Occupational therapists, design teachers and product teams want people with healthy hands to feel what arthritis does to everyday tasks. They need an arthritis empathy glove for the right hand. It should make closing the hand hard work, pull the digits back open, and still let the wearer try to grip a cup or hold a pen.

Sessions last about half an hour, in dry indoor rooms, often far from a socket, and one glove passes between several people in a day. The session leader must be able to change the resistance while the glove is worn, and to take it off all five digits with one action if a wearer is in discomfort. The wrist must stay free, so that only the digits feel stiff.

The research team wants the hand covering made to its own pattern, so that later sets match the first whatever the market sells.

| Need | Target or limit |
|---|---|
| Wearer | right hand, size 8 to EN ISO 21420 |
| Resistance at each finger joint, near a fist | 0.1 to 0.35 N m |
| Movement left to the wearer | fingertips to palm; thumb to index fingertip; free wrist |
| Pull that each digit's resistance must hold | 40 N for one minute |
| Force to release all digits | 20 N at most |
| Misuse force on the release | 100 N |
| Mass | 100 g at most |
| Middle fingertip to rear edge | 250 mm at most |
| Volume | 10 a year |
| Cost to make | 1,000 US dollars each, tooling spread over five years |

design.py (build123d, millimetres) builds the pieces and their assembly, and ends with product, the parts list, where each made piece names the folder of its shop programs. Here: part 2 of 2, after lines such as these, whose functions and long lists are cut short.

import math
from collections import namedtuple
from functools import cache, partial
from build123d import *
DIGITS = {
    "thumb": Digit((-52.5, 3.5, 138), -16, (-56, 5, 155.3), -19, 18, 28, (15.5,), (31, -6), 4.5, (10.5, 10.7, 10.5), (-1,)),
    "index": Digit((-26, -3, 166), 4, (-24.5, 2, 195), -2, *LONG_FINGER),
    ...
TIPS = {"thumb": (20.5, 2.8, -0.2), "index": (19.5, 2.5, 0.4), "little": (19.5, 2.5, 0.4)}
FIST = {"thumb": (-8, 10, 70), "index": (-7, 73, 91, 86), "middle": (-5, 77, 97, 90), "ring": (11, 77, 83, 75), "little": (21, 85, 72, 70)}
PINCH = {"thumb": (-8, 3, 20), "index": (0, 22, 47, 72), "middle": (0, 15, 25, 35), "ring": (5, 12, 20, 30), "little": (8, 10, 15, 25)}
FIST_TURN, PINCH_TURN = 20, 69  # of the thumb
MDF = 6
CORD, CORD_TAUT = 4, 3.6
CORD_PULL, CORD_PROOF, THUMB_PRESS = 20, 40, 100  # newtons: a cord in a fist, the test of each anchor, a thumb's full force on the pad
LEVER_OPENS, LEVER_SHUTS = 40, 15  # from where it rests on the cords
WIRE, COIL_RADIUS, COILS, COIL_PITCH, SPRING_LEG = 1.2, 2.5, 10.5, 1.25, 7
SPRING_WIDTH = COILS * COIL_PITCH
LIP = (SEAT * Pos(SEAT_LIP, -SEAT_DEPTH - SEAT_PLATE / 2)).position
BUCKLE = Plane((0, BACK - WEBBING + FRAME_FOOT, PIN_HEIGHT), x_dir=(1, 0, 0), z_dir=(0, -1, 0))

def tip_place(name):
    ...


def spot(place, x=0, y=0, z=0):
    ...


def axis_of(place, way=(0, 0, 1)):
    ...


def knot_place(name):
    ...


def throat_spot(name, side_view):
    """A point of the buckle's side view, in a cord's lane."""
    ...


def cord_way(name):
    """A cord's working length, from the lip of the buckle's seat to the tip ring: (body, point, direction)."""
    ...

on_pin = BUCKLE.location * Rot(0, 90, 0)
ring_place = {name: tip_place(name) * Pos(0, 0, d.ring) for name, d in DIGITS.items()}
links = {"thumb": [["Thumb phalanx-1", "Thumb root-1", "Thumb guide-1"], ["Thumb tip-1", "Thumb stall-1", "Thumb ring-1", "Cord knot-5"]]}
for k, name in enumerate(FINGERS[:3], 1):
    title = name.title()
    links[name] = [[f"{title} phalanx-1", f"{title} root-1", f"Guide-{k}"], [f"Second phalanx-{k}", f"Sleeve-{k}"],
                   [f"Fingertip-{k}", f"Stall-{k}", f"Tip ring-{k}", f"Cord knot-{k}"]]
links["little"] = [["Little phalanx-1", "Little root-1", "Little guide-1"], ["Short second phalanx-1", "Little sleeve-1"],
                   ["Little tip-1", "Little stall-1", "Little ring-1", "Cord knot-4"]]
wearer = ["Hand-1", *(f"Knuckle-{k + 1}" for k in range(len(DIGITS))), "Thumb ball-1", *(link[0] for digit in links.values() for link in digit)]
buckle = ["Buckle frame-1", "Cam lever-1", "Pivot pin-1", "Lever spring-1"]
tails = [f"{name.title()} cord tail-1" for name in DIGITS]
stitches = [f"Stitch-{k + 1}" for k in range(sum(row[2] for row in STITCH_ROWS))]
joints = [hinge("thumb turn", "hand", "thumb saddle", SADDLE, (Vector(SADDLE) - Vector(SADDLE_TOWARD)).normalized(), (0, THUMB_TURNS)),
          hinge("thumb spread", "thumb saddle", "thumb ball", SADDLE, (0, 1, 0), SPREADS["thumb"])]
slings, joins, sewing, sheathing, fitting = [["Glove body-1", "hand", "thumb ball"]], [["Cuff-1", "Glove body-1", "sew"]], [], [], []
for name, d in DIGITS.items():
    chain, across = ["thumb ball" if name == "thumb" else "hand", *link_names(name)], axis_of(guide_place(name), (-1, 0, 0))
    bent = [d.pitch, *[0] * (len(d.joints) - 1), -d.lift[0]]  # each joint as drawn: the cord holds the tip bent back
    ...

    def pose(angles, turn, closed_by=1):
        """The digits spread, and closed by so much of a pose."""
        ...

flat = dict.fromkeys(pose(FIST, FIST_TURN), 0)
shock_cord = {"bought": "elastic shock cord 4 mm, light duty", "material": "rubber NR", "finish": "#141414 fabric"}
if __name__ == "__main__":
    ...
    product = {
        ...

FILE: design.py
        "joints": [*joints, {"name": "lever", "type": "hinge", "on": "hand", "moves": "lever", "at": BUCKLE.origin, "axis": BUCKLE.x_dir, "range": [-LEVER_SHUTS, LEVER_OPENS]}],
        "stops": [{"joint": "lever", "at": LEVER_OPENS, "between": ["Cam lever-1", "Buckle frame-1"]}],  # the other way, the cords stop it
        "slings": slings,
        "springs": [{"copy": "Lever spring-1", "from": ["hand", spot(on_pin, COIL_RADIUS, -SPRING_LEG, -SPRING_WIDTH / 2)],
                     "to": ["lever", spot(on_pin, -COIL_RADIUS, -SPRING_LEG, SPRING_WIDTH / 2)]}],
        # The glove is passive: the wearer's muscles move every axis against the cords, and there is no supply, motor or sensor.
        "drives": [],
        "tools": [{"on": "Tip ring-2", "at": spot(ring_place["middle"], z=MDF / 2 + TIPS["index"][0]), "payload_kg": 0}],  # what is grasped, the wearer carries
        "cables": [{"d": CORD_TAUT, "finish": shock_cord["finish"], "through": cord_way(name)} for name in DIGITS],
        "order": [
            {"put": wearer},
            {"group": "glove", "steps": [{"put": ["Glove body-1"]}, {"put": ["Cuff-1", "Cuff edging-1"], "from": [0, 0, -1], "travel": 40}, *sewing, *sheathing]},
            {"put": ["@glove"], "along": "Hand-1"},
            {"put": ["Wrist strap-1"], "in_place": "wound"},
            {"put": stitches, "in_place": "threaded"},
            {"put": ["Loop tape-1", "Hook tape-1"], "from": [0, 1, 0], "travel": 20},
            {"put": buckle, "from": BUCKLE.z_dir, "travel": 20},
            {"put": ["Lashing-1"], "in_place": "tied"},
            {"put": ["Glue bead-1"], "in_place": "poured"},
            {"put": ["Thumb keeper-1"], "in_place": "tied"},
            *fitting,
            *({"put": [copy], "in_place": "threaded"} for copy in tails),  # with the pad pressed
        ],
        "show": [{"move": pose(FIST, FIST_TURN, 0), "seconds": 0.4}, {"move": pose(FIST, FIST_TURN), "seconds": 1.7},
                 {"move": pose(FIST, FIST_TURN, 0), "seconds": 0.7}, {"move": pose(PINCH, PINCH_TURN), "seconds": 1.5}, {"move": flat, "seconds": 0.6},
                 {"move": {"lever": LEVER_OPENS}, "seconds": 0.7}, {"move": {"lever": 0}, "seconds": 0.4}],
        "stands": False,
        "mounted": ["Hand-1"],  # the wearer's arm holds it, not a bench
        "spec": {
            "size": [165, None, 225],  # thumb to little fingertip, and cuff to middle fingertip
            "grams": 80,
            "loads": [*({"on": links[name][-1][2], "newtons": CORD_PROOF, "way": axis_of(tip_place(name), (0, 0, -1)), "at": spot(knot_place(name))} for name in DIGITS),
                      {"on": "Buckle frame-1", "newtons": CORD_PULL * len(DIGITS), "way": BUCKLE.y_dir, "at": throat_spot("middle", LIP)},
                      {"joint": "lever", "newtons": THUMB_PRESS}],
            "work": [{"drive": "lever", "by": "finger", "out": "lever", "travel": LEVER_OPENS + LEVER_SHUTS}],
        },
    }
